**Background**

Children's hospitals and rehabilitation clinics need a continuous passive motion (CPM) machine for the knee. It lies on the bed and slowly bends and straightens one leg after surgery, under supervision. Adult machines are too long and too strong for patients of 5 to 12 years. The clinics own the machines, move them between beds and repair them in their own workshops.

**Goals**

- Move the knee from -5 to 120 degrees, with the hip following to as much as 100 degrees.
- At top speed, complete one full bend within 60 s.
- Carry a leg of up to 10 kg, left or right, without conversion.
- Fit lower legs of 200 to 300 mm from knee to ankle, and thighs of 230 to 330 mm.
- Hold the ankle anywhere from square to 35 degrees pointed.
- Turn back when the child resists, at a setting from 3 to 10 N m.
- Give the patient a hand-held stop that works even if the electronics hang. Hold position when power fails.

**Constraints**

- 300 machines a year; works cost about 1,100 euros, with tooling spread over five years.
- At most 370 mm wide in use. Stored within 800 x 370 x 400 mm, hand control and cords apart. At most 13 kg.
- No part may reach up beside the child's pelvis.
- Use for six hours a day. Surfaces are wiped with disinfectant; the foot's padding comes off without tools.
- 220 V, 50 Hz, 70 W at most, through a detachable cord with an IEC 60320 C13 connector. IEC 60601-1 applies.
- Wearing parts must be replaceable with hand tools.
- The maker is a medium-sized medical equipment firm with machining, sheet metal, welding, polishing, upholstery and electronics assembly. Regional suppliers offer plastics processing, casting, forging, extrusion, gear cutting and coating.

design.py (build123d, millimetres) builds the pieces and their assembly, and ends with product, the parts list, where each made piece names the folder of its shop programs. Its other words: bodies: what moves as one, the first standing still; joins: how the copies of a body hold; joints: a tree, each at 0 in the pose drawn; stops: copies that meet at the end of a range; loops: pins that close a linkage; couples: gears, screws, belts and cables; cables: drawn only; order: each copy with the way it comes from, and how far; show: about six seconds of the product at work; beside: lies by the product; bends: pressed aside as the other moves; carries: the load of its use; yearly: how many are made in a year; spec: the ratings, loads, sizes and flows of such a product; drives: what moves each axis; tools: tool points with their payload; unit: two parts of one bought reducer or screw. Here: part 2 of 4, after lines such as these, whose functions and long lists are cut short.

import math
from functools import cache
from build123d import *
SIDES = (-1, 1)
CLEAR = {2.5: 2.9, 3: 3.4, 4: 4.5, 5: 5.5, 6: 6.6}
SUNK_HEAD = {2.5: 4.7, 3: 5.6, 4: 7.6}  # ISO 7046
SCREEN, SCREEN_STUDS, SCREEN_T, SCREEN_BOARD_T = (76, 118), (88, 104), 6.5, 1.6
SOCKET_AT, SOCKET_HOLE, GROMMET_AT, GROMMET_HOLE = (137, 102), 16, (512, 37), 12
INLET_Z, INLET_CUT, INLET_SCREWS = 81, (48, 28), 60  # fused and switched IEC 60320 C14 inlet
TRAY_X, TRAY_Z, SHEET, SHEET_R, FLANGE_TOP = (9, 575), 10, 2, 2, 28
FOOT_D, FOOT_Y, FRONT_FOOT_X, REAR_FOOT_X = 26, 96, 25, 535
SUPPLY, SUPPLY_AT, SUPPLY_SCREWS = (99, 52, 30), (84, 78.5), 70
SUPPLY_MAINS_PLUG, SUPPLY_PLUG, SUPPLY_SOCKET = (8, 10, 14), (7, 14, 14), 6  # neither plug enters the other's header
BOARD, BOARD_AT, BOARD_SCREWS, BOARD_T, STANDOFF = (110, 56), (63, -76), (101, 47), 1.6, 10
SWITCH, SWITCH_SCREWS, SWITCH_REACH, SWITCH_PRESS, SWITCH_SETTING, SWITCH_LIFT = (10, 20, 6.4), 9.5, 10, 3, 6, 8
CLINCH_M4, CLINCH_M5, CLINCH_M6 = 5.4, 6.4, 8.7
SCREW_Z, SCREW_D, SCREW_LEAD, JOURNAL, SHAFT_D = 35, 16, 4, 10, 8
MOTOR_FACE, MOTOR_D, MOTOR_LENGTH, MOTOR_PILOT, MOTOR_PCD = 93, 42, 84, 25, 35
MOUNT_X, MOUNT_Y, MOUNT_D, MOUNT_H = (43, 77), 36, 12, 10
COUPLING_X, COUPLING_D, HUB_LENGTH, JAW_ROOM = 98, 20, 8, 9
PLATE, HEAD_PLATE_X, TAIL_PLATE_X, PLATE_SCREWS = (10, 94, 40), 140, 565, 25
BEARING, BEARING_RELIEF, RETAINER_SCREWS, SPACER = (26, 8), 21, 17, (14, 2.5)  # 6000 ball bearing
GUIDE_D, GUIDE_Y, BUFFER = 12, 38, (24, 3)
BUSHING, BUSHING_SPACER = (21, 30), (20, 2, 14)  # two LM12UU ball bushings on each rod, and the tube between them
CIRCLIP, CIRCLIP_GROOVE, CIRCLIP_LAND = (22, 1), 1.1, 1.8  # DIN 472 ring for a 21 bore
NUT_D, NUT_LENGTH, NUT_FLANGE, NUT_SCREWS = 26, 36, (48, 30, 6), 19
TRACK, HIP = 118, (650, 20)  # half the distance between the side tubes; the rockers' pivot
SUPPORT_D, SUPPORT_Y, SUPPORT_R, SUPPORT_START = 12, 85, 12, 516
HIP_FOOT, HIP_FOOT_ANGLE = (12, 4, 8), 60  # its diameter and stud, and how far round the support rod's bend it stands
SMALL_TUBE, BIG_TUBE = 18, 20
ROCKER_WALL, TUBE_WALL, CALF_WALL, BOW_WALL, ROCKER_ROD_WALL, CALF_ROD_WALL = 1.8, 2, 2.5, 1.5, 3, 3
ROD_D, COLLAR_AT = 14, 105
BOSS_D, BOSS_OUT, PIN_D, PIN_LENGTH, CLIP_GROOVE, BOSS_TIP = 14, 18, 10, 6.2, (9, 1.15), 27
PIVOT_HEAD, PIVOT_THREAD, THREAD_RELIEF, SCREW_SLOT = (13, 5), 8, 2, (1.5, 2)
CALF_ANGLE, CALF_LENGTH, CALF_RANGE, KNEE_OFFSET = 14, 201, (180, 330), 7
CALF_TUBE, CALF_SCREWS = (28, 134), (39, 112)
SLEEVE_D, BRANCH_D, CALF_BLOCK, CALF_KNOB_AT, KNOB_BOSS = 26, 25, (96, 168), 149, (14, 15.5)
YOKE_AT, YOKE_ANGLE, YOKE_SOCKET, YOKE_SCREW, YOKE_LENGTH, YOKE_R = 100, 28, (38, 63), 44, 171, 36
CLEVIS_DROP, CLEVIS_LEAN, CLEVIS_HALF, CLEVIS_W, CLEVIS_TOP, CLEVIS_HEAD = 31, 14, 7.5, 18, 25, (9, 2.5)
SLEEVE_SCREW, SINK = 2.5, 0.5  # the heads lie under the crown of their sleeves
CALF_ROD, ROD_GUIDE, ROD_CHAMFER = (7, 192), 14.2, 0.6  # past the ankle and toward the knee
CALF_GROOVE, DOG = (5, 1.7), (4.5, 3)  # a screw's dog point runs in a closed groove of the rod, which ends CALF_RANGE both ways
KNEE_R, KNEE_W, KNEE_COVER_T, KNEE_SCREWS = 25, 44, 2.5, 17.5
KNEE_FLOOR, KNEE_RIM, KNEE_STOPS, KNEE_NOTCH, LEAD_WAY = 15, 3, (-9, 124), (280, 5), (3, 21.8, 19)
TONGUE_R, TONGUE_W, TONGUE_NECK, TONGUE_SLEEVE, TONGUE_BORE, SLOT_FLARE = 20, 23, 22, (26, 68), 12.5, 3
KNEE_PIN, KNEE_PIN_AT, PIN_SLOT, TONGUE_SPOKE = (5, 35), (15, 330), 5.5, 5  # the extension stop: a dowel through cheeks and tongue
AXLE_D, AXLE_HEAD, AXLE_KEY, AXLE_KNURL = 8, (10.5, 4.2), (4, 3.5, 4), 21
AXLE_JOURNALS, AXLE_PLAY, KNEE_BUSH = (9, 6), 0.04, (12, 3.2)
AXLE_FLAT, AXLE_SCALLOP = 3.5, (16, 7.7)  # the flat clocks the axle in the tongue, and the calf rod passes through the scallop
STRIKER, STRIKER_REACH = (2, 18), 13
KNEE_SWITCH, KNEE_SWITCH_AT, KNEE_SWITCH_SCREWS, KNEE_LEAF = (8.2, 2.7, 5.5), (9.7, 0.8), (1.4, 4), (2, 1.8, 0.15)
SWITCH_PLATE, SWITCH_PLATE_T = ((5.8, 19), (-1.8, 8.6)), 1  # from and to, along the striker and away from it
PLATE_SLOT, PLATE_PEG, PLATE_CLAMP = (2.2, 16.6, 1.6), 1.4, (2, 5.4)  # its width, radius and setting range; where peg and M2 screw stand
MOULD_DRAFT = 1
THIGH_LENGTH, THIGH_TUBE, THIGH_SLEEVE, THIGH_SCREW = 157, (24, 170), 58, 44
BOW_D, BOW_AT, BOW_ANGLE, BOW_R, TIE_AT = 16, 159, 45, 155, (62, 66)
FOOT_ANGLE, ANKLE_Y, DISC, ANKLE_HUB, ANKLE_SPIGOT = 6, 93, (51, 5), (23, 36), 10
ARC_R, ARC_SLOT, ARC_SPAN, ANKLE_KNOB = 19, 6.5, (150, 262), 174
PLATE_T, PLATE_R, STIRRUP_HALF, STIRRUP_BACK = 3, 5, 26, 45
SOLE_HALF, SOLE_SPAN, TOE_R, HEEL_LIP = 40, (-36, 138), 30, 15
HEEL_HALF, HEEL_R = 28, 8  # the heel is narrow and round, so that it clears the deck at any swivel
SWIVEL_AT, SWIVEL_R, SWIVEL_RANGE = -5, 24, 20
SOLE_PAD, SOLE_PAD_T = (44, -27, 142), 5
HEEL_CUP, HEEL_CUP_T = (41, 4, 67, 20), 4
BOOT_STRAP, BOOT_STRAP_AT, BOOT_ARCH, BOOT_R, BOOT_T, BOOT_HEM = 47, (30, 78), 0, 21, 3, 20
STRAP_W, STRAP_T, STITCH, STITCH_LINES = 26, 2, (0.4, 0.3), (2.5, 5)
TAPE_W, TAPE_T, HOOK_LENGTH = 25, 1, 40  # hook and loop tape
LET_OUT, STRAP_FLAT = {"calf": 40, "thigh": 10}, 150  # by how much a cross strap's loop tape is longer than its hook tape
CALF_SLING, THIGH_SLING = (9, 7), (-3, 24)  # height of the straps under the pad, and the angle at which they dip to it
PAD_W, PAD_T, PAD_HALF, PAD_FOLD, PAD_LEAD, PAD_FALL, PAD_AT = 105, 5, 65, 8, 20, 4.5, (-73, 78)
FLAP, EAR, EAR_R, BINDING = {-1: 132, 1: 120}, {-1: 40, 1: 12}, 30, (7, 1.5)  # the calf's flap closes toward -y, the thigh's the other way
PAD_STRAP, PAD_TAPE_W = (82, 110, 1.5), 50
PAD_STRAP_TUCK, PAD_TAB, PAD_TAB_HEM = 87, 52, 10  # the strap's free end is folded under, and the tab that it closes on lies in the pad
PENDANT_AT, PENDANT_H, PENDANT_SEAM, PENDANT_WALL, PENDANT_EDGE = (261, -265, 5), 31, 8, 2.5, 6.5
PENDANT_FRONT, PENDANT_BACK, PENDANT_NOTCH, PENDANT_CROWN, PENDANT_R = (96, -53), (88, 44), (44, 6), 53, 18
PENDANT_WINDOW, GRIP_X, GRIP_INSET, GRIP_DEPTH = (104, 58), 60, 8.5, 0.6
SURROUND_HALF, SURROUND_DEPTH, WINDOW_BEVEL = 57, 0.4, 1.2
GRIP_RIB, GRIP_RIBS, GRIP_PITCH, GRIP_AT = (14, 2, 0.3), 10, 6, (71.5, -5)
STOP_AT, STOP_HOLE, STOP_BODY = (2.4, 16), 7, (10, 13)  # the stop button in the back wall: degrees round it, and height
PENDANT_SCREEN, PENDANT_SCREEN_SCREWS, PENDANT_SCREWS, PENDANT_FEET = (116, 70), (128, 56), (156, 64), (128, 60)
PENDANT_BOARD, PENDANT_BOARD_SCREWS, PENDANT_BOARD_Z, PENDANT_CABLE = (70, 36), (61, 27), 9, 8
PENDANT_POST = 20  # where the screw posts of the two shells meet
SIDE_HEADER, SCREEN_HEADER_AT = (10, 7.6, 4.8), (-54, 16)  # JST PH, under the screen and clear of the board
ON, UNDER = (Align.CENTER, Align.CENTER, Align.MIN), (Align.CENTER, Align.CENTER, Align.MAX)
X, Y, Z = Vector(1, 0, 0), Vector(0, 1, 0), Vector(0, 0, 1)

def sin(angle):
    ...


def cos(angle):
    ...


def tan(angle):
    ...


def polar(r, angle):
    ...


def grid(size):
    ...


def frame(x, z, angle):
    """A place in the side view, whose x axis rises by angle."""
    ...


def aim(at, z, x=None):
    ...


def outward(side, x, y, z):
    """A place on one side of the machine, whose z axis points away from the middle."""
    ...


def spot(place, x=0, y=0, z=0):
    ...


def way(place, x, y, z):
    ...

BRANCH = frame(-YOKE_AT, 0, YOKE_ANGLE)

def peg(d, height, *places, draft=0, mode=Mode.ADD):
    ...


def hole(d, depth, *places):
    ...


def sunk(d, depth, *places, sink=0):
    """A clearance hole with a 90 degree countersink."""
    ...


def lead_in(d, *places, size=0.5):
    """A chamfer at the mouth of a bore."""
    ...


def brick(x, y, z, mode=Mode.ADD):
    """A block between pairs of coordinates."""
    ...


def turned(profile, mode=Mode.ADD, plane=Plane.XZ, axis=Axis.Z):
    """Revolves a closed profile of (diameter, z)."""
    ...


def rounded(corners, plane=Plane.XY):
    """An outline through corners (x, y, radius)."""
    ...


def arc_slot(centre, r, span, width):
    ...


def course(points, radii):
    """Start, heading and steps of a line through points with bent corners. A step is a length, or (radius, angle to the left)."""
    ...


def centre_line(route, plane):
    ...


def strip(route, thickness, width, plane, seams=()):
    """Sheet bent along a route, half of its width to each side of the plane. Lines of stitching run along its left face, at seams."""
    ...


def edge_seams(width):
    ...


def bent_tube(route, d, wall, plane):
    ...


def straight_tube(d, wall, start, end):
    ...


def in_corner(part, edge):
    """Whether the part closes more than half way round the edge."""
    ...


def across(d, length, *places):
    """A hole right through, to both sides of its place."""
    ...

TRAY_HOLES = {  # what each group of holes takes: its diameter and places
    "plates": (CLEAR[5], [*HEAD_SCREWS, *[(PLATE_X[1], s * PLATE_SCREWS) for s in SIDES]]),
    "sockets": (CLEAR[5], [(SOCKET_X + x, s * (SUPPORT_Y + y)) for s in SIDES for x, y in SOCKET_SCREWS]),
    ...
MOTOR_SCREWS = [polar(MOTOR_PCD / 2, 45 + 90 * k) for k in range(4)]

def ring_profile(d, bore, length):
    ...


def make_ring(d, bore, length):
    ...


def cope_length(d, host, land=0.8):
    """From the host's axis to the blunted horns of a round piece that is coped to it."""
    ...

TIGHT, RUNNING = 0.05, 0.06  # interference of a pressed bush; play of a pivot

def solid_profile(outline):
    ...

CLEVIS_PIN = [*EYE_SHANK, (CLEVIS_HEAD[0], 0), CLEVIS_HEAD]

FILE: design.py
def make_clevis_pin():
    with BuildPart() as pin:
        turned(solid_profile(CLEVIS_PIN))
        with Locations((0, 0, CLEVIS_HEAD[1])):
            Box(CLEVIS_HEAD[0], SCREW_SLOT[0], CLEVIS_HEAD[1] / 2, align=UNDER, mode=Mode.SUBTRACT)
    return pin.part


SEAT = 0.1  # play of a tube in its socket
CALF_SOCKET, YOKE_MOUTH = aim((-CALF_BLOCK[0], 0, 0), X), BRANCH * aim((-YOKE_SOCKET[1], 0, 0), -X)
BLOCK_SCREWS = [outward(s, -CALF_SCREWS[1], SLEEVE_D / 2, 0) for s in SIDES]
BRANCH_SCREW = BRANCH * aim((-YOKE_SCREW, 0, -BRANCH_D / 2), -Z)
KNOB_HOLES = [outward(s, -CALF_KNOB_AT, KNOB_BOSS[1], 0) for s in SIDES]  # the knob goes into the outer one, the stop screw into the inner


def calf_block_casting():
    (rear, front), (floor, mouth) = CALF_BLOCK, YOKE_SOCKET
    with BuildPart(mode=Mode.PRIVATE) as casting:
        peg(SLEEVE_D, front - rear, aim((-front, 0, 0), X, Z))
        branch = [(0, -mouth, 0), (BRANCH_D / 2, -mouth, 0), (BRANCH_D / 2, 2 - floor, 10), (3, 11 - floor, 0), (0, 11 - floor, 0)]
        revolve(rounded(branch, Plane(BRANCH.position, way(BRANCH, 0, 0, 1), Y)), Axis(BRANCH.position, way(BRANCH, 1, 0, 0)))
        with BuildSketch(Plane.XZ):  # web in the crotch
            lip = spot(BRANCH, 2 - mouth, 0, SMALL_TUBE / 2)
            Polygon((lip.X, lip.Z), (-CALF_TUBE[1], -ROD_D / 2), (lip.X, -ROD_D / 2), align=None)
        extrude(amount=4, both=True)
        peg(*KNOB_BOSS, *[outward(s, -CALF_KNOB_AT, 0, 0) for s in SIDES])
        fillet([edge for edge in casting.edges() if in_corner(casting.part, edge)], 1.5)
    return casting.part


def make_calf_block():
    rear, front = CALF_BLOCK
    with BuildPart() as block:
        add(calf_block_casting())
        hole(ROD_GUIDE, front - rear, CALF_SOCKET)
        for d, depth, mouth in ((BIG_TUBE + SEAT, CALF_TUBE[1] - rear, CALF_SOCKET), (SMALL_TUBE + SEAT, YOKE_SOCKET[1] - YOKE_SOCKET[0], YOKE_MOUTH)):
            hole(d, depth, mouth)
            lead_in(d, mouth)
        hole(6, KNOB_BOSS[1], *KNOB_HOLES)
        sunk(SLEEVE_SCREW, SLEEVE_D / 2, *BLOCK_SCREWS, sink=SINK)
        sunk(3, BRANCH_D / 2, BRANCH_SCREW, sink=SINK)
    return block.part


GROOVE_ENDS = [end - CALF_KNOB_AT - s * (CALF_GROOVE[0] - DOG[0]) / 2 for s, end in zip(SIDES, CALF_RANGE)]


def make_calf_rod():
    """Origin on the ankle's axis. At the longest calf 30 of it stay in the block."""
    width, depth = CALF_GROOVE
    with BuildPart() as rod:
        straight_tube(ROD_D, CALF_ROD_WALL, -CALF_ROD[0], CALF_ROD[1])
        chamfer(rod.faces().sort_by(Axis.X)[-1].outer_wire().edges(), ROD_CHAMFER)
        with BuildSketch(Plane.XZ.offset(depth - ROD_D / 2)):
            with Locations((sum(GROOVE_ENDS) / 2, 0)):
                SlotCenterToCenter(GROOVE_ENDS[1] - GROOVE_ENDS[0], width)
        extrude(amount=-depth, mode=Mode.SUBTRACT)
        across(6.2, ROD_D, aim((0, 0, 0), Y))
    return rod.part


# ---- Knee; both halves have their origin on the knee's axis, and are bored for their tubes after moulding ----
TONGUE_MOUTH, DRUM_MOUTH = aim((-TONGUE_SLEEVE[1], 0, KNEE_OFFSET), -X), aim((THIGH_SLEEVE, 0, KNEE_OFFSET), X)
TONGUE_SCREWS = [outward(s, -CALF_SCREWS[0], SLEEVE_D / 2, KNEE_OFFSET) for s in SIDES]
DRUM_SCREWS = [outward(s, THIGH_SCREW, SLEEVE_D / 2, KNEE_OFFSET) for s in SIDES]
AXLE_HOLE, SLOT_R = AXLE_D - 0.05, TONGUE_R + 0.5
PIN_CENTRE, PIN_HOLE = polar(*KNEE_PIN_AT), KNEE_PIN[0] - 0.04
PIN_SWING = (KNEE_PIN_AT[1] - KNEE_STOPS[1] - 1.5, KNEE_PIN_AT[1] - KNEE_STOPS[0] - math.degrees((PIN_SLOT - KNEE_PIN[0]) / 2 / KNEE_PIN_AT[0]))


def axle_way():
    """The tongue's D-shaped hole."""
    with BuildPart(mode=Mode.PRIVATE) as way_through:
        peg(AXLE_HOLE, TONGUE_W, aim((0, -TONGUE_W / 2, 0), Y))
        split(bisect_by=Plane.XY.offset(-AXLE_FLAT), keep=Keep.TOP)
    return way_through.part


def tongue_core():
    with BuildPart(mode=Mode.PRIVATE) as core:
        steps = [
            (BIG_TUBE - 0.2, -TONGUE_SLEEVE[1]), (BIG_TUBE - 1.2, -CALF_TUBE[0] - 0.3), (ROD_D + 2.2, -CALF_TUBE[0] - 0.3),
            (ROD_D + 1, TONGUE_BORE - 1), (ROD_D - 1, TONGUE_BORE),
        ]
        turned(solid_profile(steps), plane=Plane((0, 0, KNEE_OFFSET), Y, -Z), axis=Axis((0, 0, KNEE_OFFSET), X))
    return core.part


def tongue_moulding():
    half, rim = TONGUE_W / 2, 2.5
    lean = half * tan(MOULD_DRAFT)
    with BuildPart(mode=Mode.PRIVATE) as tongue:
        neck = [(TONGUE_NECK, -TONGUE_R), (TONGUE_NECK, TONGUE_BORE + rim)]
        turned([(0, -TONGUE_R), *neck, (0, TONGUE_BORE + rim + 0.5)], plane=Plane((0, 0, KNEE_OFFSET), Y, -Z), axis=Axis((0, 0, KNEE_OFFSET), X))
        peg(2 * TONGUE_R - rim, 2 * TONGUE_W, aim((0, -TONGUE_W, 0), Y), mode=Mode.INTERSECT)
        peg(TONGUE_NECK, TONGUE_SLEEVE[0], aim((-TONGUE_SLEEVE[0], 0, KNEE_OFFSET), X))
        turned(
            solid_profile([(SLEEVE_D, -TONGUE_SLEEVE[1]), (SLEEVE_D, -TONGUE_SLEEVE[0] - 1), (TONGUE_NECK - 1, -TONGUE_SLEEVE[0] + 1)]),
            plane=Plane((0, 0, KNEE_OFFSET), Y, -Z), axis=Axis((0, 0, KNEE_OFFSET), X),
        )
        hub, inside = AXLE_D + 6, 2 * (TONGUE_R - rim)
        side = [
            (hub, half), (hub + 2 * lean, 1.5), (inside - 2 * lean, 1.5), (inside, half - 0.3),
            (2 * (TONGUE_R - lean), half - 0.3),
        ]
        turned([(0, -half), (0, half), *side, (2 * TONGUE_R, 0), *[(d, -y) for d, y in side[::-1]]], plane=Plane.XY, axis=Axis.Y)  # hub, web and rim
        with BuildSketch(Plane(frame(0, 0, PIN_SWING[1]) * aim((0, 0, 0), -Y, X))):  # at the extension stop the drum's pin bears on this spoke
            with Locations((0, PIN_SLOT / 4)):
                Rectangle(TONGUE_R - rim / 2 - 0.3, TONGUE_SPOKE, align=Align.MIN)
        extrude(amount=half - 0.3, both=True, taper=MOULD_DRAFT)
        extrude(Plane.XZ * arc_slot((0, 0), KNEE_PIN_AT[0], PIN_SWING, PIN_SLOT), half, both=True, taper=-0.6, mode=Mode.SUBTRACT)
        add(tongue_core(), mode=Mode.SUBTRACT)
        pilot = 2 * AXLE_FLAT - 0.8
        turned(solid_profile([(pilot + 2 * lean, -half), (pilot, 0), (pilot + 2 * lean, half)]), plane=Plane.XY, axis=Axis.Y, mode=Mode.SUBTRACT)
    return tongue.part


def make_knee_tongue():
    with BuildPart() as tongue:
        add(tongue_moulding())
        add(axle_way(), mode=Mode.SUBTRACT)
        hole(BIG_TUBE + SEAT, TONGUE_SLEEVE[1] - CALF_TUBE[0], TONGUE_MOUTH)
        lead_in(BIG_TUBE + SEAT, TONGUE_MOUTH)
        sunk(SLEEVE_SCREW, SLEEVE_D / 2, *TONGUE_SCREWS, sink=SINK)
    return tongue.part


DRUM_HALF = KNEE_W / 2 - KNEE_COVER_T
STRIKER_Y = KNEE_FLOOR + 0.1 + AXLE_HEAD[1] / 2
STRIKER_ANGLE = 180 - sum(KNEE_STOPS) / 2  # it sweeps the drum's foot side, from one limit switch to the other
STRIKER_ENDS = [frame(0, 0, STRIKER_ANGLE + stop) for stop in KNEE_STOPS]
SWITCH_Y_IN_KNEE, SWITCH_FACE = KNEE_FLOOR + SWITCH_PLATE_T + KNEE_SWITCH[1] / 2, STRIKER[0] / 2 + KNEE_SWITCH_AT[1]
KNEE_SWITCHES = [end * Pos(KNEE_SWITCH_AT[0], SWITCH_Y_IN_KNEE, s * SWITCH_FACE) * Rot(90 + 90 * s, 0, 0) for s, end in zip(SIDES, STRIKER_ENDS)]
KNEE_SWITCH_HOLES = [(s * KNEE_SWITCH_SCREWS[1] / 2, 0, 1.5 - KNEE_SWITCH[2]) for s in SIDES]
KNEE_SWITCH_TAPS = [(KNEE_SWITCH_AT[0] + x, SWITCH_FACE - z) for x, _, z in KNEE_SWITCH_HOLES]
SWITCH_PLATES = [end * aim((0, KNEE_FLOOR + SWITCH_PLATE_T / 2, 0), Y * -s, X) for s, end in zip(SIDES, STRIKER_ENDS)]


def on_pocket_floor(away, along=PLATE_SLOT[1]):
    """A place under each switch plate: so far along the striker at its stop, and so far away from it."""
    return [end * aim((along, KNEE_FLOOR, s * away), Y, X) for s, end in zip(SIDES, STRIKER_ENDS)]


def drum_slot():
    """What the tongue sweeps, drafted toward the foot. Its lower wall is the flexion stop."""
    r, far, last = SLOT_R, 70, 180 + KNEE_STOPS[1]
    ends = [Vector(*polar(r, 90 - SLOT_FLARE)), Vector(*polar(r, last + math.degrees(math.asin((TONGUE_NECK / 2 - KNEE_OFFSET) / r))))]
    outs = [ends[0] + Vector(*polar(far, 180 - SLOT_FLARE)), ends[1] + Vector(*polar(far, last))]
    with BuildPart(mode=Mode.PRIVATE) as slot:
        with BuildSketch(Plane.XZ):
            with BuildLine():
                Polyline(ends[0], outs[0], (outs[0].X, outs[1].Y), outs[1], ends[1])
                ThreePointArc(ends[1], (r, 0), ends[0])
            make_face()
        extrude(amount=TONGUE_W, both=True)
        with BuildSketch():
            Polygon(*[(x, s * (TONGUE_W / 2 + 0.2 - x * tan(0.6))) for x, s in ((-far, -1), (far, -1), (far, 1), (-far, 1))], align=None)
        extrude(amount=3 * far, both=True, mode=Mode.INTERSECT)
    return slot.part


def drum_core():
    with BuildPart(mode=Mode.PRIVATE) as core:
        steps = [
            (BIG_TUBE - 5.4, TONGUE_R / 2), (BIG_TUBE - 5, THIGH_TUBE[0] + 0.3), (BIG_TUBE - 1.2, THIGH_TUBE[0] + 0.3),
            (BIG_TUBE - 0.2, THIGH_SLEEVE),
        ]
        turned(solid_profile(steps), plane=Plane((0, 0, KNEE_OFFSET), Y, -Z), axis=Axis((0, 0, KNEE_OFFSET), X))
    return core.part


def drum_moulding():
    lean, depth = DRUM_HALF * tan(MOULD_DRAFT), DRUM_HALF - KNEE_FLOOR
    pocket = 2 * (KNEE_R - KNEE_RIM)
    with BuildPart(mode=Mode.PRIVATE) as drum:
        side = [(0, KNEE_FLOOR), (pocket - 0.3, KNEE_FLOOR), (pocket, DRUM_HALF), (2 * KNEE_R, DRUM_HALF)]
        turned([*side, (2 * (KNEE_R + lean), 0), *[(d, -y) for d, y in side[::-1]]], plane=Plane.XY, axis=Axis.Y)
        peg(SLEEVE_D, THIGH_SLEEVE - TONGUE_R / 2, aim((TONGUE_R / 2, 0, KNEE_OFFSET), X))
        for s in SIDES:
            with BuildSketch(Plane(outward(s, 0, KNEE_FLOOR, 0))):
                with Locations(*[(k * (KNEE_SCREWS + 1.5), 0) for k in SIDES]):
                    SlotCenterToCenter(3, 7.5)
            extrude(amount=depth, taper=MOULD_DRAFT)
            with BuildSketch(Plane(frame(0, 0, KNEE_NOTCH[0]) * outward(s, KNEE_R - 1, KNEE_FLOOR, 0))):
                Rectangle(3 * KNEE_RIM, KNEE_NOTCH[1])
            extrude(amount=depth + 1, taper=-MOULD_DRAFT, mode=Mode.SUBTRACT)
            hole(3.5, 5, *[outward(s, k * KNEE_SCREWS, DRUM_HALF, 0) for k in SIDES])
        add([drum_slot(), drum_core()], mode=Mode.SUBTRACT)
        across(KNEE_BUSH[0] - 0.4, KNEE_W, aim((0, 0, 0), Y))
        across(LEAD_WAY[0], KNEE_W, frame(0, 0, LEAD_WAY[2]) * aim((LEAD_WAY[1], 0, 0), Y))
        peg(PLATE_SLOT[0] - 0.1, SWITCH_PLATE_T, *on_pocket_floor(PLATE_PEG))
        hole(PLATE_CLAMP[0] + 1, 5, *on_pocket_floor(PLATE_CLAMP[1]))
    return drum.part


def make_knee_drum():
    """It serves left and right. In the left knee the pegs guide the limit switches' plates, and the leads cross to the sensor by the lead way."""
    with BuildPart() as drum:
        add(drum_moulding())
        hole(BIG_TUBE + SEAT, THIGH_SLEEVE - THIGH_TUBE[0], DRUM_MOUTH)
        lead_in(BIG_TUBE + SEAT, DRUM_MOUTH)
        across(KNEE_BUSH[0], KNEE_W, aim((0, 0, 0), Y))
        across(PIN_HOLE, KNEE_W, aim((PIN_CENTRE[0], 0, PIN_CENTRE[1]), Y))
        sunk(SLEEVE_SCREW, SLEEVE_D / 2, *DRUM_SCREWS, sink=SINK)
    return drum.part


KNEE_BUSH_OUTSIDE = [(KNEE_BUSH[0] + TIGHT, 0), (KNEE_BUSH[0] + TIGHT, KNEE_BUSH[1] - 0.3), (KNEE_BUSH[0] + TIGHT - 0.6, KNEE_BUSH[1])]


def knee_bush(bore):
    """Knurled, and pressed into a cheek of the drum."""
    with BuildPart() as bush:
        turned([(bore, 0), *KNEE_BUSH_OUTSIDE, (bore, KNEE_BUSH[1])])
    return bush.part


def make_knee_bush():
    return knee_bush(AXLE_JOURNALS[0])


def make_small_knee_bush():
    return knee_bush(AXLE_JOURNALS[1])


def make_switch_plate():
    """It carries a knee limit switch, and slides on a peg and its clamp screw to set the angle. Origin on the knee's axis, x along the striker."""
    (near, far), (low, high), (width, radius, setting) = *SWITCH_PLATE, PLATE_SLOT
    ear, arm = 2 * radius - far, 2 * KNEE_SWITCH_TAPS[0][1] - high
    with BuildPart() as plate:
        with BuildSketch():
            add(rounded([(near, arm, 1), (ear, arm, 0.5), (ear, low, 1), (far, low, 1), (far, high, 1.5), (near, high, 1)]))
            with Locations((radius, (PLATE_PEG + PLATE_CLAMP[1]) / 2)):
                SlotCenterToCenter(PLATE_CLAMP[1] - PLATE_PEG + setting, width, rotation=90, mode=Mode.SUBTRACT)
            with Locations(*KNEE_SWITCH_TAPS):
                Circle(KNEE_SWITCH_SCREWS[0] / 2, mode=Mode.SUBTRACT)
        extrude(amount=SWITCH_PLATE_T / 2, both=True)
    return plate.part


def make_knee_cover():
    with BuildPart() as cover:
        peg(2 * KNEE_R, KNEE_COVER_T)
        sunk(2.5, KNEE_COVER_T, *[(s * KNEE_SCREWS, 0, KNEE_COVER_T) for s in SIDES])
    return cover.part


AXLE_END = KNEE_FLOOR - 0.2
STRIKER_HOLE = aim((0, 0, -STRIKER_Y), polar(1, STRIKER_ANGLE))
NEAR_JOURNAL, FAR_JOURNAL = (d - AXLE_PLAY for d in AXLE_JOURNALS)
KNEE_AXLE = [
    (AXLE_HEAD[0], -KNEE_FLOOR - 0.1 - AXLE_HEAD[1]), (AXLE_HEAD[0], -KNEE_FLOOR - 0.1), (NEAR_JOURNAL, -KNEE_FLOOR - 0.1),
    (NEAR_JOURNAL, -TONGUE_W / 2), (AXLE_D, -TONGUE_W / 2), (AXLE_D, TONGUE_W / 2 - 0.5), (AXLE_D - 1, TONGUE_W / 2), (FAR_JOURNAL, TONGUE_W / 2),
    (FAR_JOURNAL, AXLE_END - 0.3), (FAR_JOURNAL - 0.6, AXLE_END), (AXLE_KEY[0], AXLE_END), (AXLE_KEY[0], AXLE_END + AXLE_KEY[2]),
]


def make_knee_axle():
    """Knurled and pressed through the tongue, y up, between two round journals. Its flatted end turns the sensor, and its head takes the striker."""
    d, flat, length = AXLE_KEY
    with BuildPart() as axle:
        turned(solid_profile(KNEE_AXLE))
        brick((-d, d), (flat - d / 2, d), (AXLE_END, AXLE_END + length), Mode.SUBTRACT)
        brick((-d, d), (-AXLE_D, -AXLE_FLAT), (-TONGUE_W / 2, AXLE_END), Mode.SUBTRACT)
        across(AXLE_SCALLOP[0], 2 * AXLE_D, aim((0, AXLE_SCALLOP[1], 0), X))
        across(STRIKER[0], 2 * AXLE_HEAD[0], STRIKER_HOLE)
    return axle.part


# ---- Thigh frame ----
def make_thigh_tube():
    with BuildPart() as tube:
        straight_tube(BIG_TUBE, TUBE_WALL, *THIGH_TUBE)
        across(SLEEVE_SCREW, BIG_TUBE, aim((THIGH_SCREW, 0, 0), Y))
        hole(CLEAR[6], BIG_TUBE / 2, outward(-1, THIGH_LENGTH, BIG_TUBE / 2, 0))
    return tube.part


BOW_END = Vector(TRACK, 0) + Vector(*polar(cope_length(BOW_D, BIG_TUBE), 180 + BOW_ANGLE))
BOW_ROUTE = course([(-BOW_END.X, BOW_END.Y), (0, -TRACK * tan(BOW_ANGLE)), (BOW_END.X, BOW_END.Y)], [BOW_R])


def make_thigh_bow():
    """Origin half way between the thigh tubes, to which its ends are coped."""
    with BuildPart() as bow:
        bent_tube(BOW_ROUTE, BOW_D, BOW_WALL, Plane.YZ)
        across(BIG_TUBE, 2 * BOW_D, *[aim((0, s * TRACK, 0), X) for s in SIDES])
    return bow.part


# ---- Foot unit ----
DISC_ROD = TRACK - ANKLE_Y
ANKLE_DISC = [
    (ANKLE_SPIGOT - RUNNING, -PLATE_T - 0.2), (ANKLE_SPIGOT - RUNNING, 0), (DISC[0], 0), (DISC[0], DISC[1] - 0.6), (DISC[0] - 1.2, DISC[1]),
    (ANKLE_HUB[0], DISC[1]), (ANKLE_HUB[0], ANKLE_HUB[1] - 1), (ANKLE_HUB[0] - 2, ANKLE_HUB[1]),
]


def make_ankle_disc():
    with BuildPart() as disc:
        turned(solid_profile(ANKLE_DISC))
        extrude(arc_slot((0, 0), ARC_R, ARC_SPAN, ARC_SLOT), DISC[1], Z, mode=Mode.SUBTRACT)
        hole(ROD_D + 0.1, ANKLE_HUB[0] / 2 + CALF_ROD[0], aim((ANKLE_HUB[0] / 2, 0, DISC_ROD), X))
        hole(6, DISC_ROD + PLATE_T, aim((0, 0, ANKLE_DISC[0][1]), -Z))
    return disc.part


STIRRUP_MID = (PLATE_T / 2 - STIRRUP_BACK, ANKLE_Y - PLATE_T / 2)
STIRRUP_ROUTE = course([
    (STIRRUP_HALF, -STIRRUP_MID[1]), (STIRRUP_MID[0], -STIRRUP_MID[1]), STIRRUP_MID, (STIRRUP_HALF, STIRRUP_MID[1]),
], [PLATE_R + PLATE_T / 2] * 2)
CLAMP_AT = polar(ARC_R, ANKLE_KNOB - FOOT_ANGLE)
SWIVEL_SPAN = (90 - SWIVEL_RANGE, 90 + SWIVEL_RANGE)


def make_foot_bracket():
    with BuildPart() as bracket:
        strip(STIRRUP_ROUTE, PLATE_T, 2 * STIRRUP_HALF, Plane.XY)
        with BuildSketch(Plane.XZ):
            Rectangle(STIRRUP_HALF + 1, 2 * STIRRUP_HALF + 2, align=(Align.MIN, Align.CENTER))
            Circle(STIRRUP_HALF, mode=Mode.SUBTRACT)
        extrude(amount=TRACK, both=True, mode=Mode.SUBTRACT)
        across(ANKLE_SPIGOT, 2 * TRACK, aim((0, 0, 0), Y))
        across(CLINCH_M6, 2 * TRACK, aim((CLAMP_AT[0], 0, CLAMP_AT[1]), Y))
        hole(6.2, PLATE_T, aim((-STIRRUP_BACK, 0, SWIVEL_AT), -X))
        extrude(Plane.YZ.offset(-STIRRUP_BACK) * arc_slot((0, SWIVEL_AT), SWIVEL_R, SWIVEL_SPAN, ARC_SLOT), PLATE_T, X, mode=Mode.SUBTRACT)
    return bracket.part


SOLE_X = 2 * PLATE_T - STIRRUP_BACK
SOLE_ROUTE = course([
    (SOLE_X - PLATE_T / 2, SOLE_SPAN[1]), (SOLE_X - PLATE_T / 2, SOLE_SPAN[0] + PLATE_T / 2), (HEEL_LIP, SOLE_SPAN[0] + PLATE_T / 2),
], [HEEL_R + PLATE_T / 2])
SWIVEL_STUDS, STUD_HOLE = (SWIVEL_AT, SWIVEL_AT + SWIVEL_R), 5.95


def make_footplate():
    with BuildPart() as plate:
        strip(SOLE_ROUTE, PLATE_T, 2 * SOLE_HALF, Plane.XZ)
        fillet(plate.edges().filter_by(Axis.X).group_by(Axis.Z)[-1], TOE_R)
        bend, taper = SOLE_SPAN[0] + PLATE_T + HEEL_R, SOLE_HALF - HEEL_HALF
        for s in SIDES:
            corners = [(s * HEEL_HALF, SOLE_SPAN[0], 0), (s * HEEL_HALF, bend, 0), (s * SOLE_HALF, bend + taper, 0), (s * SOLE_HALF, SOLE_SPAN[0], 0)]
            extrude(rounded(corners, Plane.YZ), STIRRUP_BACK, both=True, mode=Mode.SUBTRACT)
        fillet(plate.edges().filter_by(Axis.Z).group_by(Axis.X)[-1], HEEL_CUP[3])
        hole(STUD_HOLE, PLATE_T, *[aim((SOLE_X, 0, z), X) for z in SWIVEL_STUDS])
    return plate.part


# ---- Boot, straps and pads: leatherette, on foam where it is thick; they close by hook and loop ----
def sole_outline(inset=0):
    half, heel, toe = SOLE_PAD[0] - inset, SOLE_PAD[1] + inset, SOLE_PAD[2] - inset
    small, large = HEEL_CUP[3] - inset, TOE_R + 4 - inset
    return rounded([(-half, heel, small), (half, heel, small), (half, toe, large), (-half, toe, large)])


def make_sole_pad():
    with BuildPart() as pad:
        extrude(sole_outline(), SOLE_PAD_T, Z)
        with BuildSketch(Plane.XY.offset(SOLE_PAD_T)):  # the stitching round its edge
            add(sole_outline(BINDING[0] - STITCH[0] / 2))
            add(sole_outline(BINDING[0] + STITCH[0] / 2), mode=Mode.SUBTRACT)
        extrude(amount=-STITCH[1], mode=Mode.SUBTRACT)
    return pad.part


HEEL_Z = SOLE_SPAN[0] + PLATE_T + HEEL_CUP_T / 2
HEEL_ROUTE = course([(-HEEL_CUP[0], HEEL_CUP[1]), (-HEEL_CUP[0], HEEL_Z), (HEEL_CUP[0], HEEL_Z), (HEEL_CUP[0], HEEL_CUP[1])], [HEEL_CUP[3]] * 2)


def make_heel_cup():
    with BuildPart() as cup:
        strip(HEEL_ROUTE, HEEL_CUP_T, HEEL_CUP[2], Plane.YZ)
    return cup.part


# The boot opens over the instep. Strap and tab are each sewn to the sole pad by one hem, and the tab's hook tape takes hold anywhere on the
# strap's loop tape, for an instep from 30 to 65 high.
BOOT_Y, BOOT_SEAM, BOOT_LAP = SOLE_PAD[0] + BOOT_T / 2, SOLE_X + SOLE_PAD_T + BOOT_T / 2, BOOT_T + 2 * TAPE_T
BOOT_END, BOOT_CROWN = BOOT_SEAM + 6, 2 * (BOOT_Y - BOOT_R) - BOOT_LAP

BOOT_ROUTE = course([
    (BOOT_SEAM, BOOT_Y - BOOT_HEM), (BOOT_SEAM, BOOT_Y), (BOOT_ARCH, BOOT_Y), (BOOT_ARCH, BOOT_LAP - BOOT_Y), (BOOT_END, BOOT_LAP - BOOT_Y),
], [5, BOOT_R, BOOT_R])
TAB_TIP = Vector(BOOT_ARCH - BOOT_R, BOOT_Y - BOOT_R) + Vector(*polar(BOOT_R + BOOT_LAP, 45)) + Vector(*polar(6, 135))
TAB_ROUTE = course([
    tuple(TAB_TIP)[:2], (BOOT_ARCH + BOOT_LAP, BOOT_Y - BOOT_R + (BOOT_R + BOOT_LAP) * tan(45 / 2)), (BOOT_ARCH + BOOT_LAP, -BOOT_Y),
    (BOOT_SEAM, -BOOT_Y), (BOOT_SEAM, BOOT_HEM - BOOT_Y),
], [BOOT_R + BOOT_LAP, BOOT_R + BOOT_LAP, 5])


def make_boot_strap():
    with BuildPart() as strap:
        strip(BOOT_ROUTE, BOOT_T, BOOT_STRAP, Plane.XY, edge_seams(BOOT_STRAP))
    return strap.part


def make_boot_tab():
    with BuildPart() as tab:
        strip(TAB_ROUTE, BOOT_T, BOOT_STRAP, Plane.XY, edge_seams(BOOT_STRAP))
    return tab.part


def strap_route(d, sling, drop, sag, let_out):
    """A band round both side tubes of diameter d. It dips under the pad, hangs lower by drop and sag beneath, and its ends overlap there."""
    (level, dip), r, bend, lap = sling, d / 2 + STRAP_T / 2, 20, (HOOK_LENGTH + let_out) / 2
    top, out, low = r * tan(45 + dip / 2), TRACK + r, -r - drop - sag
    half, under = [(out - (top - level) / tan(dip), level), (out, top), (out, -r - drop)], low - STRAP_T - 2 * TAPE_T
    points = [(lap, low), (-STRAP_FLAT / 2, low), *[(-y, z) for y, z in half[::-1]], *half, (STRAP_FLAT / 2, under), (-lap, under)]
    return course(points, [bend, r, r, bend, bend, r, r, bend])


# The cross straps stand as the machine is stored. Under a leg both runs of a strap sag together, as far as its loop tape lets it out.
# The thigh then lies at most 22 to 29 below the line through the knee's axis, and the calf 36, level with the heel cup. That keeps the thigh 8 off
# the bow and the straps 4 off the deck, even at the extension stop. A knee of 250 to 320 girth rides 15 to 25 above the hinge.
STRAP_ROUTES = {
    "calf knee": strap_route(SLEEVE_D, CALF_SLING, 2, 4, LET_OUT["calf"]),
    "calf foot": strap_route(SLEEVE_D, CALF_SLING, 3, 0.5, LET_OUT["calf"]),
    "thigh knee": strap_route(SLEEVE_D, THIGH_SLING, 2, 8, LET_OUT["thigh"]),
    "thigh hip": strap_route(BIG_TUBE, THIGH_SLING, 2, 20, LET_OUT["thigh"]),
}


def cross_strap(kind):
    with BuildPart() as strap:
        strip(STRAP_ROUTES[kind], STRAP_T, STRAP_W, Plane.YZ, edge_seams(STRAP_W))
    return strap.part


def make_calf_knee_strap():
    return cross_strap("calf knee")


def make_calf_foot_strap():
    return cross_strap("calf foot")


def make_thigh_knee_strap():
    return cross_strap("thigh knee")


def make_thigh_hip_strap():
    return cross_strap("thigh hip")


def pad_route(side):
    """The pad's bed, which lies on z = 0, and its fold; the flap comes back over it toward side."""
    return ((side * PAD_HALF, PAD_T / 2), 90 + 90 * side, [2 * PAD_HALF, (PAD_FOLD, -side * 180), PAD_LEAD, (100, -side * PAD_FALL)])


def flap_place(side):
    """The middle of the flap's root."""
    root = centre_line(pad_route(side), Plane.YZ) @ 1
    return Pos(root) * Rot(-side * PAD_FALL, 0, 0)


def flap_outline(side, inset=0):
    half, reach, ear = PAD_W / 2 - inset, side * (FLAP[side] - inset), EAR[side]
    return rounded([
        (half, 0, 0), (half, reach, 10 - inset), (-half - ear, reach, EAR_R - inset),
        (-half - ear, side * (FLAP[side] / 2 + inset / 4), 2 * EAR_R - inset), (-half, 0, 0),
    ])


def leg_pad(side):
    with BuildPart() as pad:
        strip(pad_route(side), PAD_T, PAD_W, Plane.YZ)
        extrude(flap_place(side) * flap_outline(side), PAD_T / 2, both=True)
    return pad.part


def make_calf_pad():
    return leg_pad(-1)


def make_thigh_pad():
    return leg_pad(1)


def flap_binding(side):
    with BuildPart() as binding:
        with BuildSketch():
            add(flap_outline(side))
            add(flap_outline(side, BINDING[0]), mode=Mode.SUBTRACT)
        extrude(amount=BINDING[1], dir=Z)
    return binding.part


def make_calf_binding():
    return flap_binding(-1)


def make_thigh_binding():
    return flap_binding(1)


def pad_strap_route():
    _, length, t = PAD_STRAP
    fold = 1.5 * t
    start, heading, steps = course([(0, t / 2), (8, t / 2), (16, t / 2 + 2 * fold), (length - fold - t / 2, t / 2 + 2 * fold)], [6, 6])
    return start, heading, [*steps, (fold, -180), PAD_STRAP_TUCK]


PAD_SEAMS = [s * half for s in SIDES for half in (PAD_TAPE_W / 2, PAD_STRAP[0] / 2 - STITCH_LINES[0])]


def make_pad_strap():
    """Sewn to the flap by its root, and lined with loop tape. Unfolded, it closes on the tab, above the cross straps, round 220 to 360 of girth."""
    width, _, t = PAD_STRAP
    with BuildPart() as strap:
        strip(pad_strap_route(), t, width, Plane.YZ, PAD_SEAMS)
    return strap.part


def make_pad_tab():
    """Sewn to the free edge of the pad's bed. For a leg it is turned out and up over the flap, so that its hook tape faces the strap."""
    width, _, t = PAD_STRAP
    with BuildPart() as tab:
        extrude(rounded([(-width / 2, 0, 0), (width / 2, 0, 0), (width / 2, PAD_TAB, 8), (-width / 2, PAD_TAB, 8)]), t)
    return tab.part


# ---- Pendant; origin under its middle ----
def pendant_outline(inset, z):
    (fx, fy), (bx, by), (nx, deep) = PENDANT_FRONT, PENDANT_BACK, PENDANT_NOTCH
    half = [(nx - deep, fy + deep, 5), (nx, fy, 10), (fx, fy, PENDANT_R), (bx, by, PENDANT_R)]
    corners = [*[(-x, y, r) for x, y, r in half[::-1]], *half]
    with BuildSketch(Plane.XY.offset(z), mode=Mode.PRIVATE) as section:
        with BuildLine():
            Polyline([c[:2] for c in corners])
            ThreePointArc((bx, by), (0, PENDANT_CROWN), (-bx, by))
        make_face()
        for x, y, r in corners:
            fillet(section.vertices().sort_by_distance((x, y, 0))[0], r)
        if inset:
            offset(amount=-inset)
    return section.sketch


@cache
def pendant_body(up, inset):
    """The solid of the upper (1) or lower (-1) shell, or the room inside it."""
    height = (PENDANT_H - PENDANT_SEAM if up > 0 else PENDANT_SEAM) - inset
    with BuildPart(mode=Mode.PRIVATE) as body:
        extrude(pendant_outline(inset, PENDANT_SEAM), height, Z * up, taper=MOULD_DRAFT)
        fillet(body.faces().sort_by(Axis.Z)[-(up > 0)].edges(), PENDANT_EDGE - inset)
    return body.part


PENDANT_ROOF = PENDANT_H - PENDANT_WALL
BACK_R = (PENDANT_BACK[0] ** 2 + (PENDANT_CROWN - PENDANT_BACK[1]) ** 2) / (2 * (PENDANT_CROWN - PENDANT_BACK[1]))
STOP = Pos(0, PENDANT_CROWN - BACK_R, PENDANT_SEAM) * Rot(0, 0, -STOP_AT[0]) * aim(
    (0, BACK_R - (STOP_AT[1] - PENDANT_SEAM) * tan(MOULD_DRAFT), STOP_AT[1] - PENDANT_SEAM), (0, cos(MOULD_DRAFT), sin(MOULD_DRAFT)), X,
)
PENDANT_ENTRY = aim((0, PENDANT_CROWN, PENDANT_SEAM), Y)
GROMMET_SEAT = PENDANT_ENTRY * Pos(0, 0, -PENDANT_WALL - 1.3)


def pendant_top_moulding():
    with BuildPart(mode=Mode.PRIVATE) as top:
        add(pendant_body(1, 0))
        add(pendant_body(1, PENDANT_WALL), mode=Mode.SUBTRACT)
        posts = [aim((x, y, PENDANT_ROOF), -Z) for x, y in grid(PENDANT_SCREWS)]
        peg(6.2, PENDANT_ROOF - PENDANT_POST, *posts, draft=0.6)
        peg(2.4, PENDANT_ROOF - PENDANT_POST - 0.5, *[(x, y, PENDANT_POST) for x, y in grid(PENDANT_SCREWS)], draft=0.6, mode=Mode.SUBTRACT)
        peg(6, SCREEN_T, *[aim((x, y, PENDANT_ROOF), -Z) for x, y in grid(PENDANT_SCREEN_SCREWS)], draft=MOULD_DRAFT)
        hole(2.3, SCREEN_T + 0.7, *[aim((x, y, PENDANT_ROOF - SCREEN_T), -Z) for x, y in grid(PENDANT_SCREEN_SCREWS)])
        with BuildSketch(Plane.XY.offset(PENDANT_H)):  # the screen's sunk surround, arched at the back
            add(pendant_outline(GRIP_INSET, 0))
            with Locations((0, PENDANT_FRONT[1] + PENDANT_NOTCH[1] + GRIP_INSET + 2)):
                RectangleRounded(2 * SURROUND_HALF, 2 * PENDANT_CROWN, 4, align=(Align.CENTER, Align.MIN), mode=Mode.INTERSECT)
        extrude(amount=-SURROUND_DEPTH, mode=Mode.SUBTRACT)
        with BuildSketch(Plane.XY.offset(PENDANT_ROOF)):
            RectangleRounded(*PENDANT_WINDOW, 1.5)
        extrude(amount=PENDANT_WALL, mode=Mode.SUBTRACT)
        surround = top.faces().filter_by(Plane.XY).sort_by_distance((0, 0, PENDANT_H))[0]
        chamfer(surround.inner_wires()[0].edges(), WINDOW_BEVEL)
        with BuildSketch(Plane.XY.offset(PENDANT_H)):  # two sunk grips with low ribs
            add(pendant_outline(GRIP_INSET, 0))
            Rectangle(2 * GRIP_X, 4 * PENDANT_CROWN, mode=Mode.SUBTRACT)
        extrude(amount=-GRIP_DEPTH, mode=Mode.SUBTRACT)
        with BuildSketch(Plane.XY.offset(PENDANT_H - GRIP_DEPTH)):
            with Locations((0, GRIP_AT[1])), GridLocations(2 * GRIP_AT[0], GRIP_PITCH, 2, GRIP_RIBS):
                SlotOverall(*GRIP_RIB[:2])
        extrude(amount=GRIP_RIB[2])
        across(PENDANT_CABLE, 16, PENDANT_ENTRY)
    return top.part


def make_pendant_top():
    with BuildPart() as top:
        add(pendant_top_moulding())
        across(STOP_HOLE, 10, STOP)
    return top.part


def make_pendant_bottom():
    with BuildPart() as bottom:
        add(pendant_body(-1, 0))
        add(pendant_body(-1, PENDANT_WALL), mode=Mode.SUBTRACT)
        peg(11, PENDANT_POST - PENDANT_WALL, *[(x, y, PENDANT_WALL) for x, y in grid(PENDANT_SCREWS)], draft=MOULD_DRAFT)
        peg(7, PENDANT_POST - PENDANT_WALL, *[(x, y, 0) for x, y in grid(PENDANT_SCREWS)], draft=MOULD_DRAFT, mode=Mode.SUBTRACT)
        hole(3.2, PENDANT_POST, *[(x, y, PENDANT_POST) for x, y in grid(PENDANT_SCREWS)])
        peg(6, PENDANT_BOARD_Z - PENDANT_WALL, *[(x, y, PENDANT_WALL) for x, y in grid(PENDANT_BOARD_SCREWS)], draft=MOULD_DRAFT)
        hole(2.3, PENDANT_BOARD_Z - 1.6, *[(x, y, PENDANT_BOARD_Z) for x, y in grid(PENDANT_BOARD_SCREWS)])
        across(PENDANT_CABLE, 16, PENDANT_ENTRY)
        across(PENDANT_CABLE + 2.4, 2.4, GROMMET_SEAT)
    return bottom.part


def bare_board(size, screws):
    with BuildPart() as board:
        with BuildSketch():
            Rectangle(*size)
            with Locations(*grid(screws)):
                Circle(3.2 / 2, mode=Mode.SUBTRACT)
        extrude(amount=BOARD_T)
    return board.part


def make_main_board():
    return bare_board(BOARD, BOARD_SCREWS)


def make_pendant_board():
    return bare_board(PENDANT_BOARD, PENDANT_BOARD_SCREWS)


# ---- Bought parts ----
HEADS = {
    "ISO4762": {6: (10, 6, 5)},
    "ISO7380": {4: (7.6, 2.2, 2.5), 5: (9.5, 2.75, 3), 6: (10.5, 3.3, 4)},
    "ISO7045": {2: (4, 1.6, 0), 3: (5.6, 2.4, 0), 4: (8, 3.1, 0)},
    "TAPPING": {2.9: (5.5, 2.4, 0)},
    "LOW HEAD": {1.4: (2.5, 0.5, 0)},
}


def recess(key, top, depth):
    """A hexagon socket of that width, or else a cross recess."""
    with BuildSketch(Plane.XY.offset(top), mode=Mode.PRIVATE) as shape:
        if key:
            RegularPolygon(key / 2, 6, major_radius=False)
        else:
            Rectangle(2.4 * depth, depth / 2)
            Rectangle(depth / 2, 2.4 * depth)
    extrude(shape.sketch, -depth, mode=Mode.SUBTRACT)


@cache
def make_screw(standard, d, length):
    head, height, key = HEADS[standard][d]
    crown = [(head, height - 0.4), (head - 0.8, height)] if standard == "ISO4762" else [
        (head, 0.3 * height), (0.85 * head, 0.65 * height), (0.55 * head, height),
    ]
    tip = [(0.6, -length), (d, 0.8 * d - length)] if standard == "TAPPING" else [(0.8 * d, -length), (d, 0.1 * d - length)]
    with BuildPart() as screw:
        turned(solid_profile([*tip, (d, 0), (head, 0), *crown]))
        recess(key, height, 0.55 * height)
    return screw.part


@cache
def make_sunk_screw(d, length):
    head = SUNK_HEAD[d]
    with BuildPart() as screw:
        turned(solid_profile([(0.8 * d, -length), (d, 0.1 * d - length), (d, (d - head) / 2), (head, 0)]))
        recess(0, 0, 0.4 * d)
    return screw.part


@cache
def make_set_screw(d, length):
    with BuildPart() as screw:
        turned(solid_profile([(0.8 * d, -length), (d, 0.1 * d - length), (d, 0)]))
        recess(d / 2, 0, 2)
    return screw.part


def make_nut(d, flats, height):
    with BuildPart() as nut:
        with BuildSketch():
            RegularPolygon(flats / 2, 6, major_radius=False)
            Circle(d / 2, mode=Mode.SUBTRACT)
        extrude(amount=height)
    return nut.part


def make_turned(profile):
    with BuildPart() as part:
        turned(profile)
    return part.part


def make_clinch_nut(d, shank, body, height):
    return make_turned([(d, -0.9), (shank, -0.9), (shank, 0), (body, 0), (body, height), (d, height)])


def make_pin(d, length):
    return make_turned(solid_profile([(d, 0), (d, length)]))


def make_insert(d, length):
    return make_turned([(d, -length), (d + 1, -length), (d + 1, 0), (d, 0)])


def make_e_clip():
    with BuildPart() as clip:
        turned(ring_profile(18.5, CLIP_GROOVE[0], 1.1))
        brick((0, 10), (-3.8, 3.8), (0, 1.1), Mode.SUBTRACT)
    return clip.part


def make_circlip():
    with BuildPart() as clip:
        turned(ring_profile(CIRCLIP[0], CIRCLIP[0] - 5.4, CIRCLIP[1]))
        brick((0, CIRCLIP[0]), (-2.5, 2.5), (0, CIRCLIP[1]), Mode.SUBTRACT)
    return clip.part


def make_ball_bushing():
    """Origin in its middle. Its own grooves, 23 over their outer walls, stay empty."""
    with BuildPart() as bushing:
        peg(*BUSHING, (0, 0, -BUSHING[1] / 2))
        across(GUIDE_D + 0.02, BUSHING[1], (0, 0))
        add([Pos(0, 0, z) * make_ring(BUSHING[0] + 1, BUSHING[0] - 1, 1.3) for z in (-11.5, 10.2)], mode=Mode.SUBTRACT)
    return bushing.part


def make_hip_foot():
    d, stud, length = HIP_FOOT
    height = HIP[1] - SUPPORT_D / 2
    return make_turned(solid_profile([(d - 2, -height), (d, 1 - height), (d, 0), (stud, 0), (stud, length)]))


STOP_SCREW_THREAD = 7


def make_stop_screw():
    tip = -STOP_SCREW_THREAD - DOG[1]
    with BuildPart() as screw:
        turned(solid_profile([(DOG[0], tip), (DOG[0], -STOP_SCREW_THREAD), (6, -STOP_SCREW_THREAD), (6, 0), (8, 0), (8, 2.4), (6.8, 3)]))
        brick((-4, 4), (-0.5, 0.5), (1.5, 3), Mode.SUBTRACT)
    return screw.part


def make_tape(length, width=TAPE_W):
    """Origin in the middle of its sewn face; it runs along y."""
    with BuildPart() as tape:
        Box(width, length, TAPE_T, align=ON)
    return tape.part


def make_pad_loop_tape():
    """It lines the pad strap, round its fold."""
    _, length, t = PAD_STRAP
    fold, inset = 1.5 * t, (t + TAPE_T) / 2
    start = (length - fold - t / 2 - PAD_STRAP_TUCK, t / 2 + 2 * fold - inset)
    with BuildPart() as tape:
        strip((start, 0, [PAD_STRAP_TUCK, (fold - inset, -180), PAD_STRAP_TUCK]), TAPE_T, PAD_TAPE_W, Plane.YZ)
    return tape.part


def make_boot_tape():
    out = (BOOT_T + TAPE_T) / 2
    with BuildPart() as tape:
        strip(((BOOT_ARCH + out, BOOT_Y - BOOT_R), -90, [BOOT_CROWN, (BOOT_R + out, -90), BOOT_ARCH - BOOT_R - BOOT_END]), TAPE_T, TAPE_W, Plane.XY)
    return tape.part


def make_foot():
    return make_turned([(5.3, 0), (FOOT_D, 0), (FOOT_D, 2 - TRAY_Z), (FOOT_D - 4, -TRAY_Z), (11, -TRAY_Z), (11, -4), (5.3, -4)])


def make_rubber_mount():
    with BuildPart() as mount:
        peg(MOUNT_D, MOUNT_H)
        hole(4, 4.5, (0, 0, MOUNT_H), aim((0, 0, 0), -Z))
    return mount.part


GEARBOX, MOTOR_SHAFT = 30, COUPLING_X + HUB_LENGTH - MOTOR_FACE


def make_gearmotor():
    """Origin in the mounting face, the shaft along +z."""
    with BuildPart() as motor:
        turned([
            (0, -MOTOR_LENGTH), (MOTOR_D - 3, -MOTOR_LENGTH), (MOTOR_D - 1, 1 - MOTOR_LENGTH), (MOTOR_D - 1, -GEARBOX), (MOTOR_D, -GEARBOX),
            (MOTOR_D, 0), (MOTOR_PILOT, 0), (MOTOR_PILOT, SHEET), (SHAFT_D + 0.1, SHEET), (SHAFT_D + 0.1, -16), (0, -16),
        ])
        hole(4, 8, *MOTOR_SCREWS)
    return motor.part


def make_motor_shaft():
    with BuildPart() as shaft:
        peg(SHAFT_D, MOTOR_SHAFT + 15.9, (0, 0, -15.9))
        across(3, SHAFT_D, aim((0, 0, MOTOR_SHAFT - HUB_LENGTH / 2), X))
    return shaft.part


def sectors(middles, span, start, length, bore):
    with BuildSketch(Plane.XY.offset(start), mode=Mode.PRIVATE) as shape:
        for middle in middles:
            Polygon((0, 0), polar(COUPLING_D, middle - span / 2), polar(COUPLING_D, middle + span / 2), align=None)
        Circle(COUPLING_D / 2, mode=Mode.INTERSECT)
        Circle(bore / 2, mode=Mode.SUBTRACT)
    extrude(shape.sketch, length, Z)


def make_coupling_hub():
    with BuildPart() as hub:
        turned(ring_profile(COUPLING_D, SHAFT_D, HUB_LENGTH))
        sectors((0, 180), 50, HUB_LENGTH, JAW_ROOM - 1, 12)
        across(3, COUPLING_D, aim((0, 0, HUB_LENGTH / 2), X))
    return hub.part


def make_spider():
    with BuildPart() as spider:
        peg(12, JAW_ROOM - 0.5)
        sectors((45, 135, 225, 315), 40, 0, JAW_ROOM - 0.5, 10)
    return spider.part


COUPLING_END = COUPLING_X + 2 * HUB_LENGTH + JAW_ROOM
SPACER_X = HEAD_PLATE_X - BEARING[1] - SPACER[1]
TAIL_BEARING_X = TAIL_PLATE_X - 1  # it floats in its seat


def make_lead_screw():
    """Tr16 x 4, with its ends machined by the supplier; z is the machine's x."""
    steps = [
        (SHAFT_D, COUPLING_END - HUB_LENGTH), (JOURNAL, COUPLING_END + 1), (13, HEAD_PLATE_X), (SCREW_D, HEAD_PLATE_X + 4), (13, TAIL_BEARING_X - 2),
        (JOURNAL, TAIL_BEARING_X), (0, TAIL_BEARING_X + BEARING[1]),
    ]
    with BuildPart() as screw:
        turned(solid_profile([p for (d, z), (_, end) in zip(steps, steps[1:]) for p in ((d, z), (d, end))]))
        across(3, SHAFT_D, aim((0, 0, COUPLING_END - HUB_LENGTH / 2), Y))
    return screw.part


def make_lead_nut():
    flange, flats, t = NUT_FLANGE
    with BuildPart() as nut:
        turned([(SCREW_D + 0.1, -t), (flange, -t), (flange, 0), (NUT_D - 0.1, 0), (NUT_D - 0.1, NUT_LENGTH - t), (SCREW_D + 0.1, NUT_LENGTH - t)])
        brick((-flange, flange), (-flats / 2, flats / 2), (-t, NUT_LENGTH), Mode.INTERSECT)
        hole(CLEAR[5], t, *[(s * NUT_SCREWS, 0) for s in SIDES])
    return nut.part


def make_limit_switch():
    with BuildPart() as switch:
        Box(*SWITCH)
        across(2.2, 2 * SWITCH[2], *[(0, s * SWITCH_SCREWS / 2) for s in SIDES])
    return switch.part


def make_switch_lever():
    """It stands out toward +x, and the carriage's flank rides up it toward +y."""
    deep, wide, _ = SWITCH
    route = course([(deep / 2 + 0.15, 1 - wide / 2), (deep / 2 + 0.15, 5 - wide / 2), (SWITCH_REACH + SWITCH_PRESS, wide / 2)], [1])
    with BuildPart() as lever:
        strip(route, 0.3, 4, Plane.XY)
    return lever.part


def make_knee_switch():
    """Origin in the middle of the face that carries its leaf."""
    with BuildPart() as switch:
        Box(*KNEE_SWITCH, align=UNDER)
        across(KNEE_SWITCH_SCREWS[0] + 0.2, 2 * KNEE_SWITCH[1], *[aim(at, Y) for at in KNEE_SWITCH_HOLES])
        add(make_knee_leaf(), mode=Mode.SUBTRACT)
    return switch.part


def make_knee_leaf():
    """Its root is caught in the switch's housing."""
    half, (width, lift, t) = KNEE_SWITCH[0] / 2, KNEE_LEAF
    with BuildPart() as leaf:
        strip(course([(0.4 - half, -2), (0.4 - half, t), (1.2 - half, t), (half, lift)], [0.2, 1]), t, width, Plane.XZ)
    return leaf.part


SUPPLY_PLUGS = [Pos(s * (SUPPLY[0] / 2 - 5), 0, SUPPLY[2] / 2 - SUPPLY_SOCKET) for s in SIDES]


def make_supply():
    with BuildPart() as supply:
        Box(*SUPPLY, align=ON)
        for s in SIDES:
            brick((s * (SUPPLY[0] / 2 - 10), s * SUPPLY[0]), (-SUPPLY[1], SUPPLY[1]), (SUPPLY[2] / 2, SUPPLY[2]), Mode.SUBTRACT)
        for place, size in zip(SUPPLY_PLUGS, (SUPPLY_MAINS_PLUG, SUPPLY_PLUG)):  # a shrouded header at each end
            with Locations(place):
                Box(*size, align=ON, mode=Mode.SUBTRACT)
        hole(3, 6, *[aim((x - SUPPLY_AT[0], y - SUPPLY_AT[1], 0), -Z) for x, y in TRAY_HOLES["supply"][1]])
    return supply.part


def make_supply_plug(length, width, height):
    with BuildPart() as plug:
        Box(length + 0.04, width + 0.04, height, align=ON)
    return plug.part


INLET_SOCKET = 9


def make_inlet():
    with BuildPart() as inlet:
        with BuildSketch():
            RectangleRounded(INLET_SCREWS + 10, INLET_CUT[1] + 4, 4)
        extrude(amount=2)
        with BuildSketch():
            RectangleRounded(INLET_CUT[0] - 1, INLET_CUT[1] - 1, 3)
        extrude(amount=-26)
        brick((INLET_SOCKET - 12, INLET_SOCKET + 12), (-8, 8), (-15, 2), Mode.SUBTRACT)
        brick((-20, -10), (-8, 8), (2, 5))  # rocker switch
        across(CLEAR[3], 6, *[(s * INLET_SCREWS / 2, 0) for s in SIDES])
    return inlet.part


PLUG_LENGTH, PLUG_DROP, PLUG_TAIL = 44, 68, 40


def make_mains_plug():
    with BuildPart() as plug:
        with BuildSketch(Plane.XY.offset(2)):
            RectangleRounded(28, 21, 5)
        extrude(amount=PLUG_LENGTH + 4)
        fillet(plug.faces().sort_by(Axis.Z)[-1].edges(), 4)
        brick((-12.02, 12.02), (-8.02, 8.02), (-15, 2))
        tail = aim((0, 0, PLUG_LENGTH - 6), (0, -sin(PLUG_DROP), cos(PLUG_DROP)))
        peg(19, PLUG_TAIL - 14, tail, draft=3)
        peg(12, PLUG_TAIL, tail, draft=2)
        add([tail * Pos(0, 0, PLUG_TAIL - 3 * k) * make_ring(14, 8, 1.2) for k in range(1, 5)], mode=Mode.SUBTRACT)  # ribs of the strain relief
    return plug.part


def screen_module(size, screws):
    """A 5 inch serial touch display; its glass is at z = 0."""
    with BuildPart() as screen:
        Box(*size, SCREEN_T, align=UNDER)
        with BuildSketch(Plane.XY.offset(-SCREEN_T)):
            Rectangle(*(max(a, b + 8) for a, b in zip(size, screws)))
            with Locations(*grid(screws)):
                Circle(3.2 / 2, mode=Mode.SUBTRACT)
        extrude(amount=-SCREEN_BOARD_T)
    return screen.part


def make_base_screen():
    return screen_module(SCREEN, SCREEN_STUDS)


def make_pendant_screen():
    with BuildPart() as screen:
        add(screen_module(PENDANT_SCREEN, PENDANT_SCREEN_SCREWS))
        with Locations((*SCREEN_HEADER_AT, -SCREEN_T - SCREEN_BOARD_T)):
            Box(*SIDE_HEADER, align=UNDER)
    return screen.part


STOP_BUSH, STOP_STEM = (STOP_HOLE - 0.2, 3.5), (4, 9)


def make_stop_switch():
    """Origin in the outside of the wall."""
    side, depth = STOP_BODY
    with BuildPart() as switch:
        brick((-side / 2, side / 2), (-side / 2, side / 2), (-PENDANT_WALL - depth, -PENDANT_WALL - 0.03))
        peg(STOP_BUSH[0], STOP_BUSH[1] + PENDANT_WALL + 1, (0, 0, -PENDANT_WALL - 1))
        peg(*STOP_STEM)
    return switch.part


def make_stop_cap():
    d, top = STOP_STEM
    return make_turned([(d - 0.04, top - 3), (12, top - 3), (12, top + 1), (9, top + 2), (0, top + 2), (0, top), (d - 0.04, top)])


def make_panel_socket():
    return make_turned([(0, -11), (SOCKET_HOLE - 0.2, -11), (SOCKET_HOLE - 0.2, 0), (19, 0), (19, 2), (15, 2), (15, 8), (12, 8), (12, 0), (0, 0)])


PLUG_END = 42


def make_pendant_plug():
    ribs = [(d, PLUG_END - 2.5 * k + z) for k in (3, 2, 1) for d, z in ((7 + k / 2, 0), (6, 0), (6, 1), (7 + k / 2, 1))]
    return make_turned([
        (0, 0), (12, 0), (12, 8), (15, 8), (15, 3), (18, 3), (18, 13), (14, 13), (14, 16), (15, 16), (14, 30), (9, 33.5), *ribs, (7, PLUG_END),
        (0, PLUG_END),
    ])


def make_grommet(hole_d, wall, lip, bore):
    return make_turned([
        (bore, -wall - 2), (hole_d + 2, -wall - 2), (hole_d + 2, -wall), (hole_d, -wall), (hole_d, 0), (lip, 0), (lip, 1.5), (lip - 3, 3), (bore, 3),
    ])


def make_cable_clip():
    with BuildPart() as clip:
        Box(14, 14, 1.5, align=ON)
        Box(5, 13, 9, align=ON)
        brick((-7, 7), (-5, 5), (1.5, 7.5), Mode.SUBTRACT)
    return clip.part
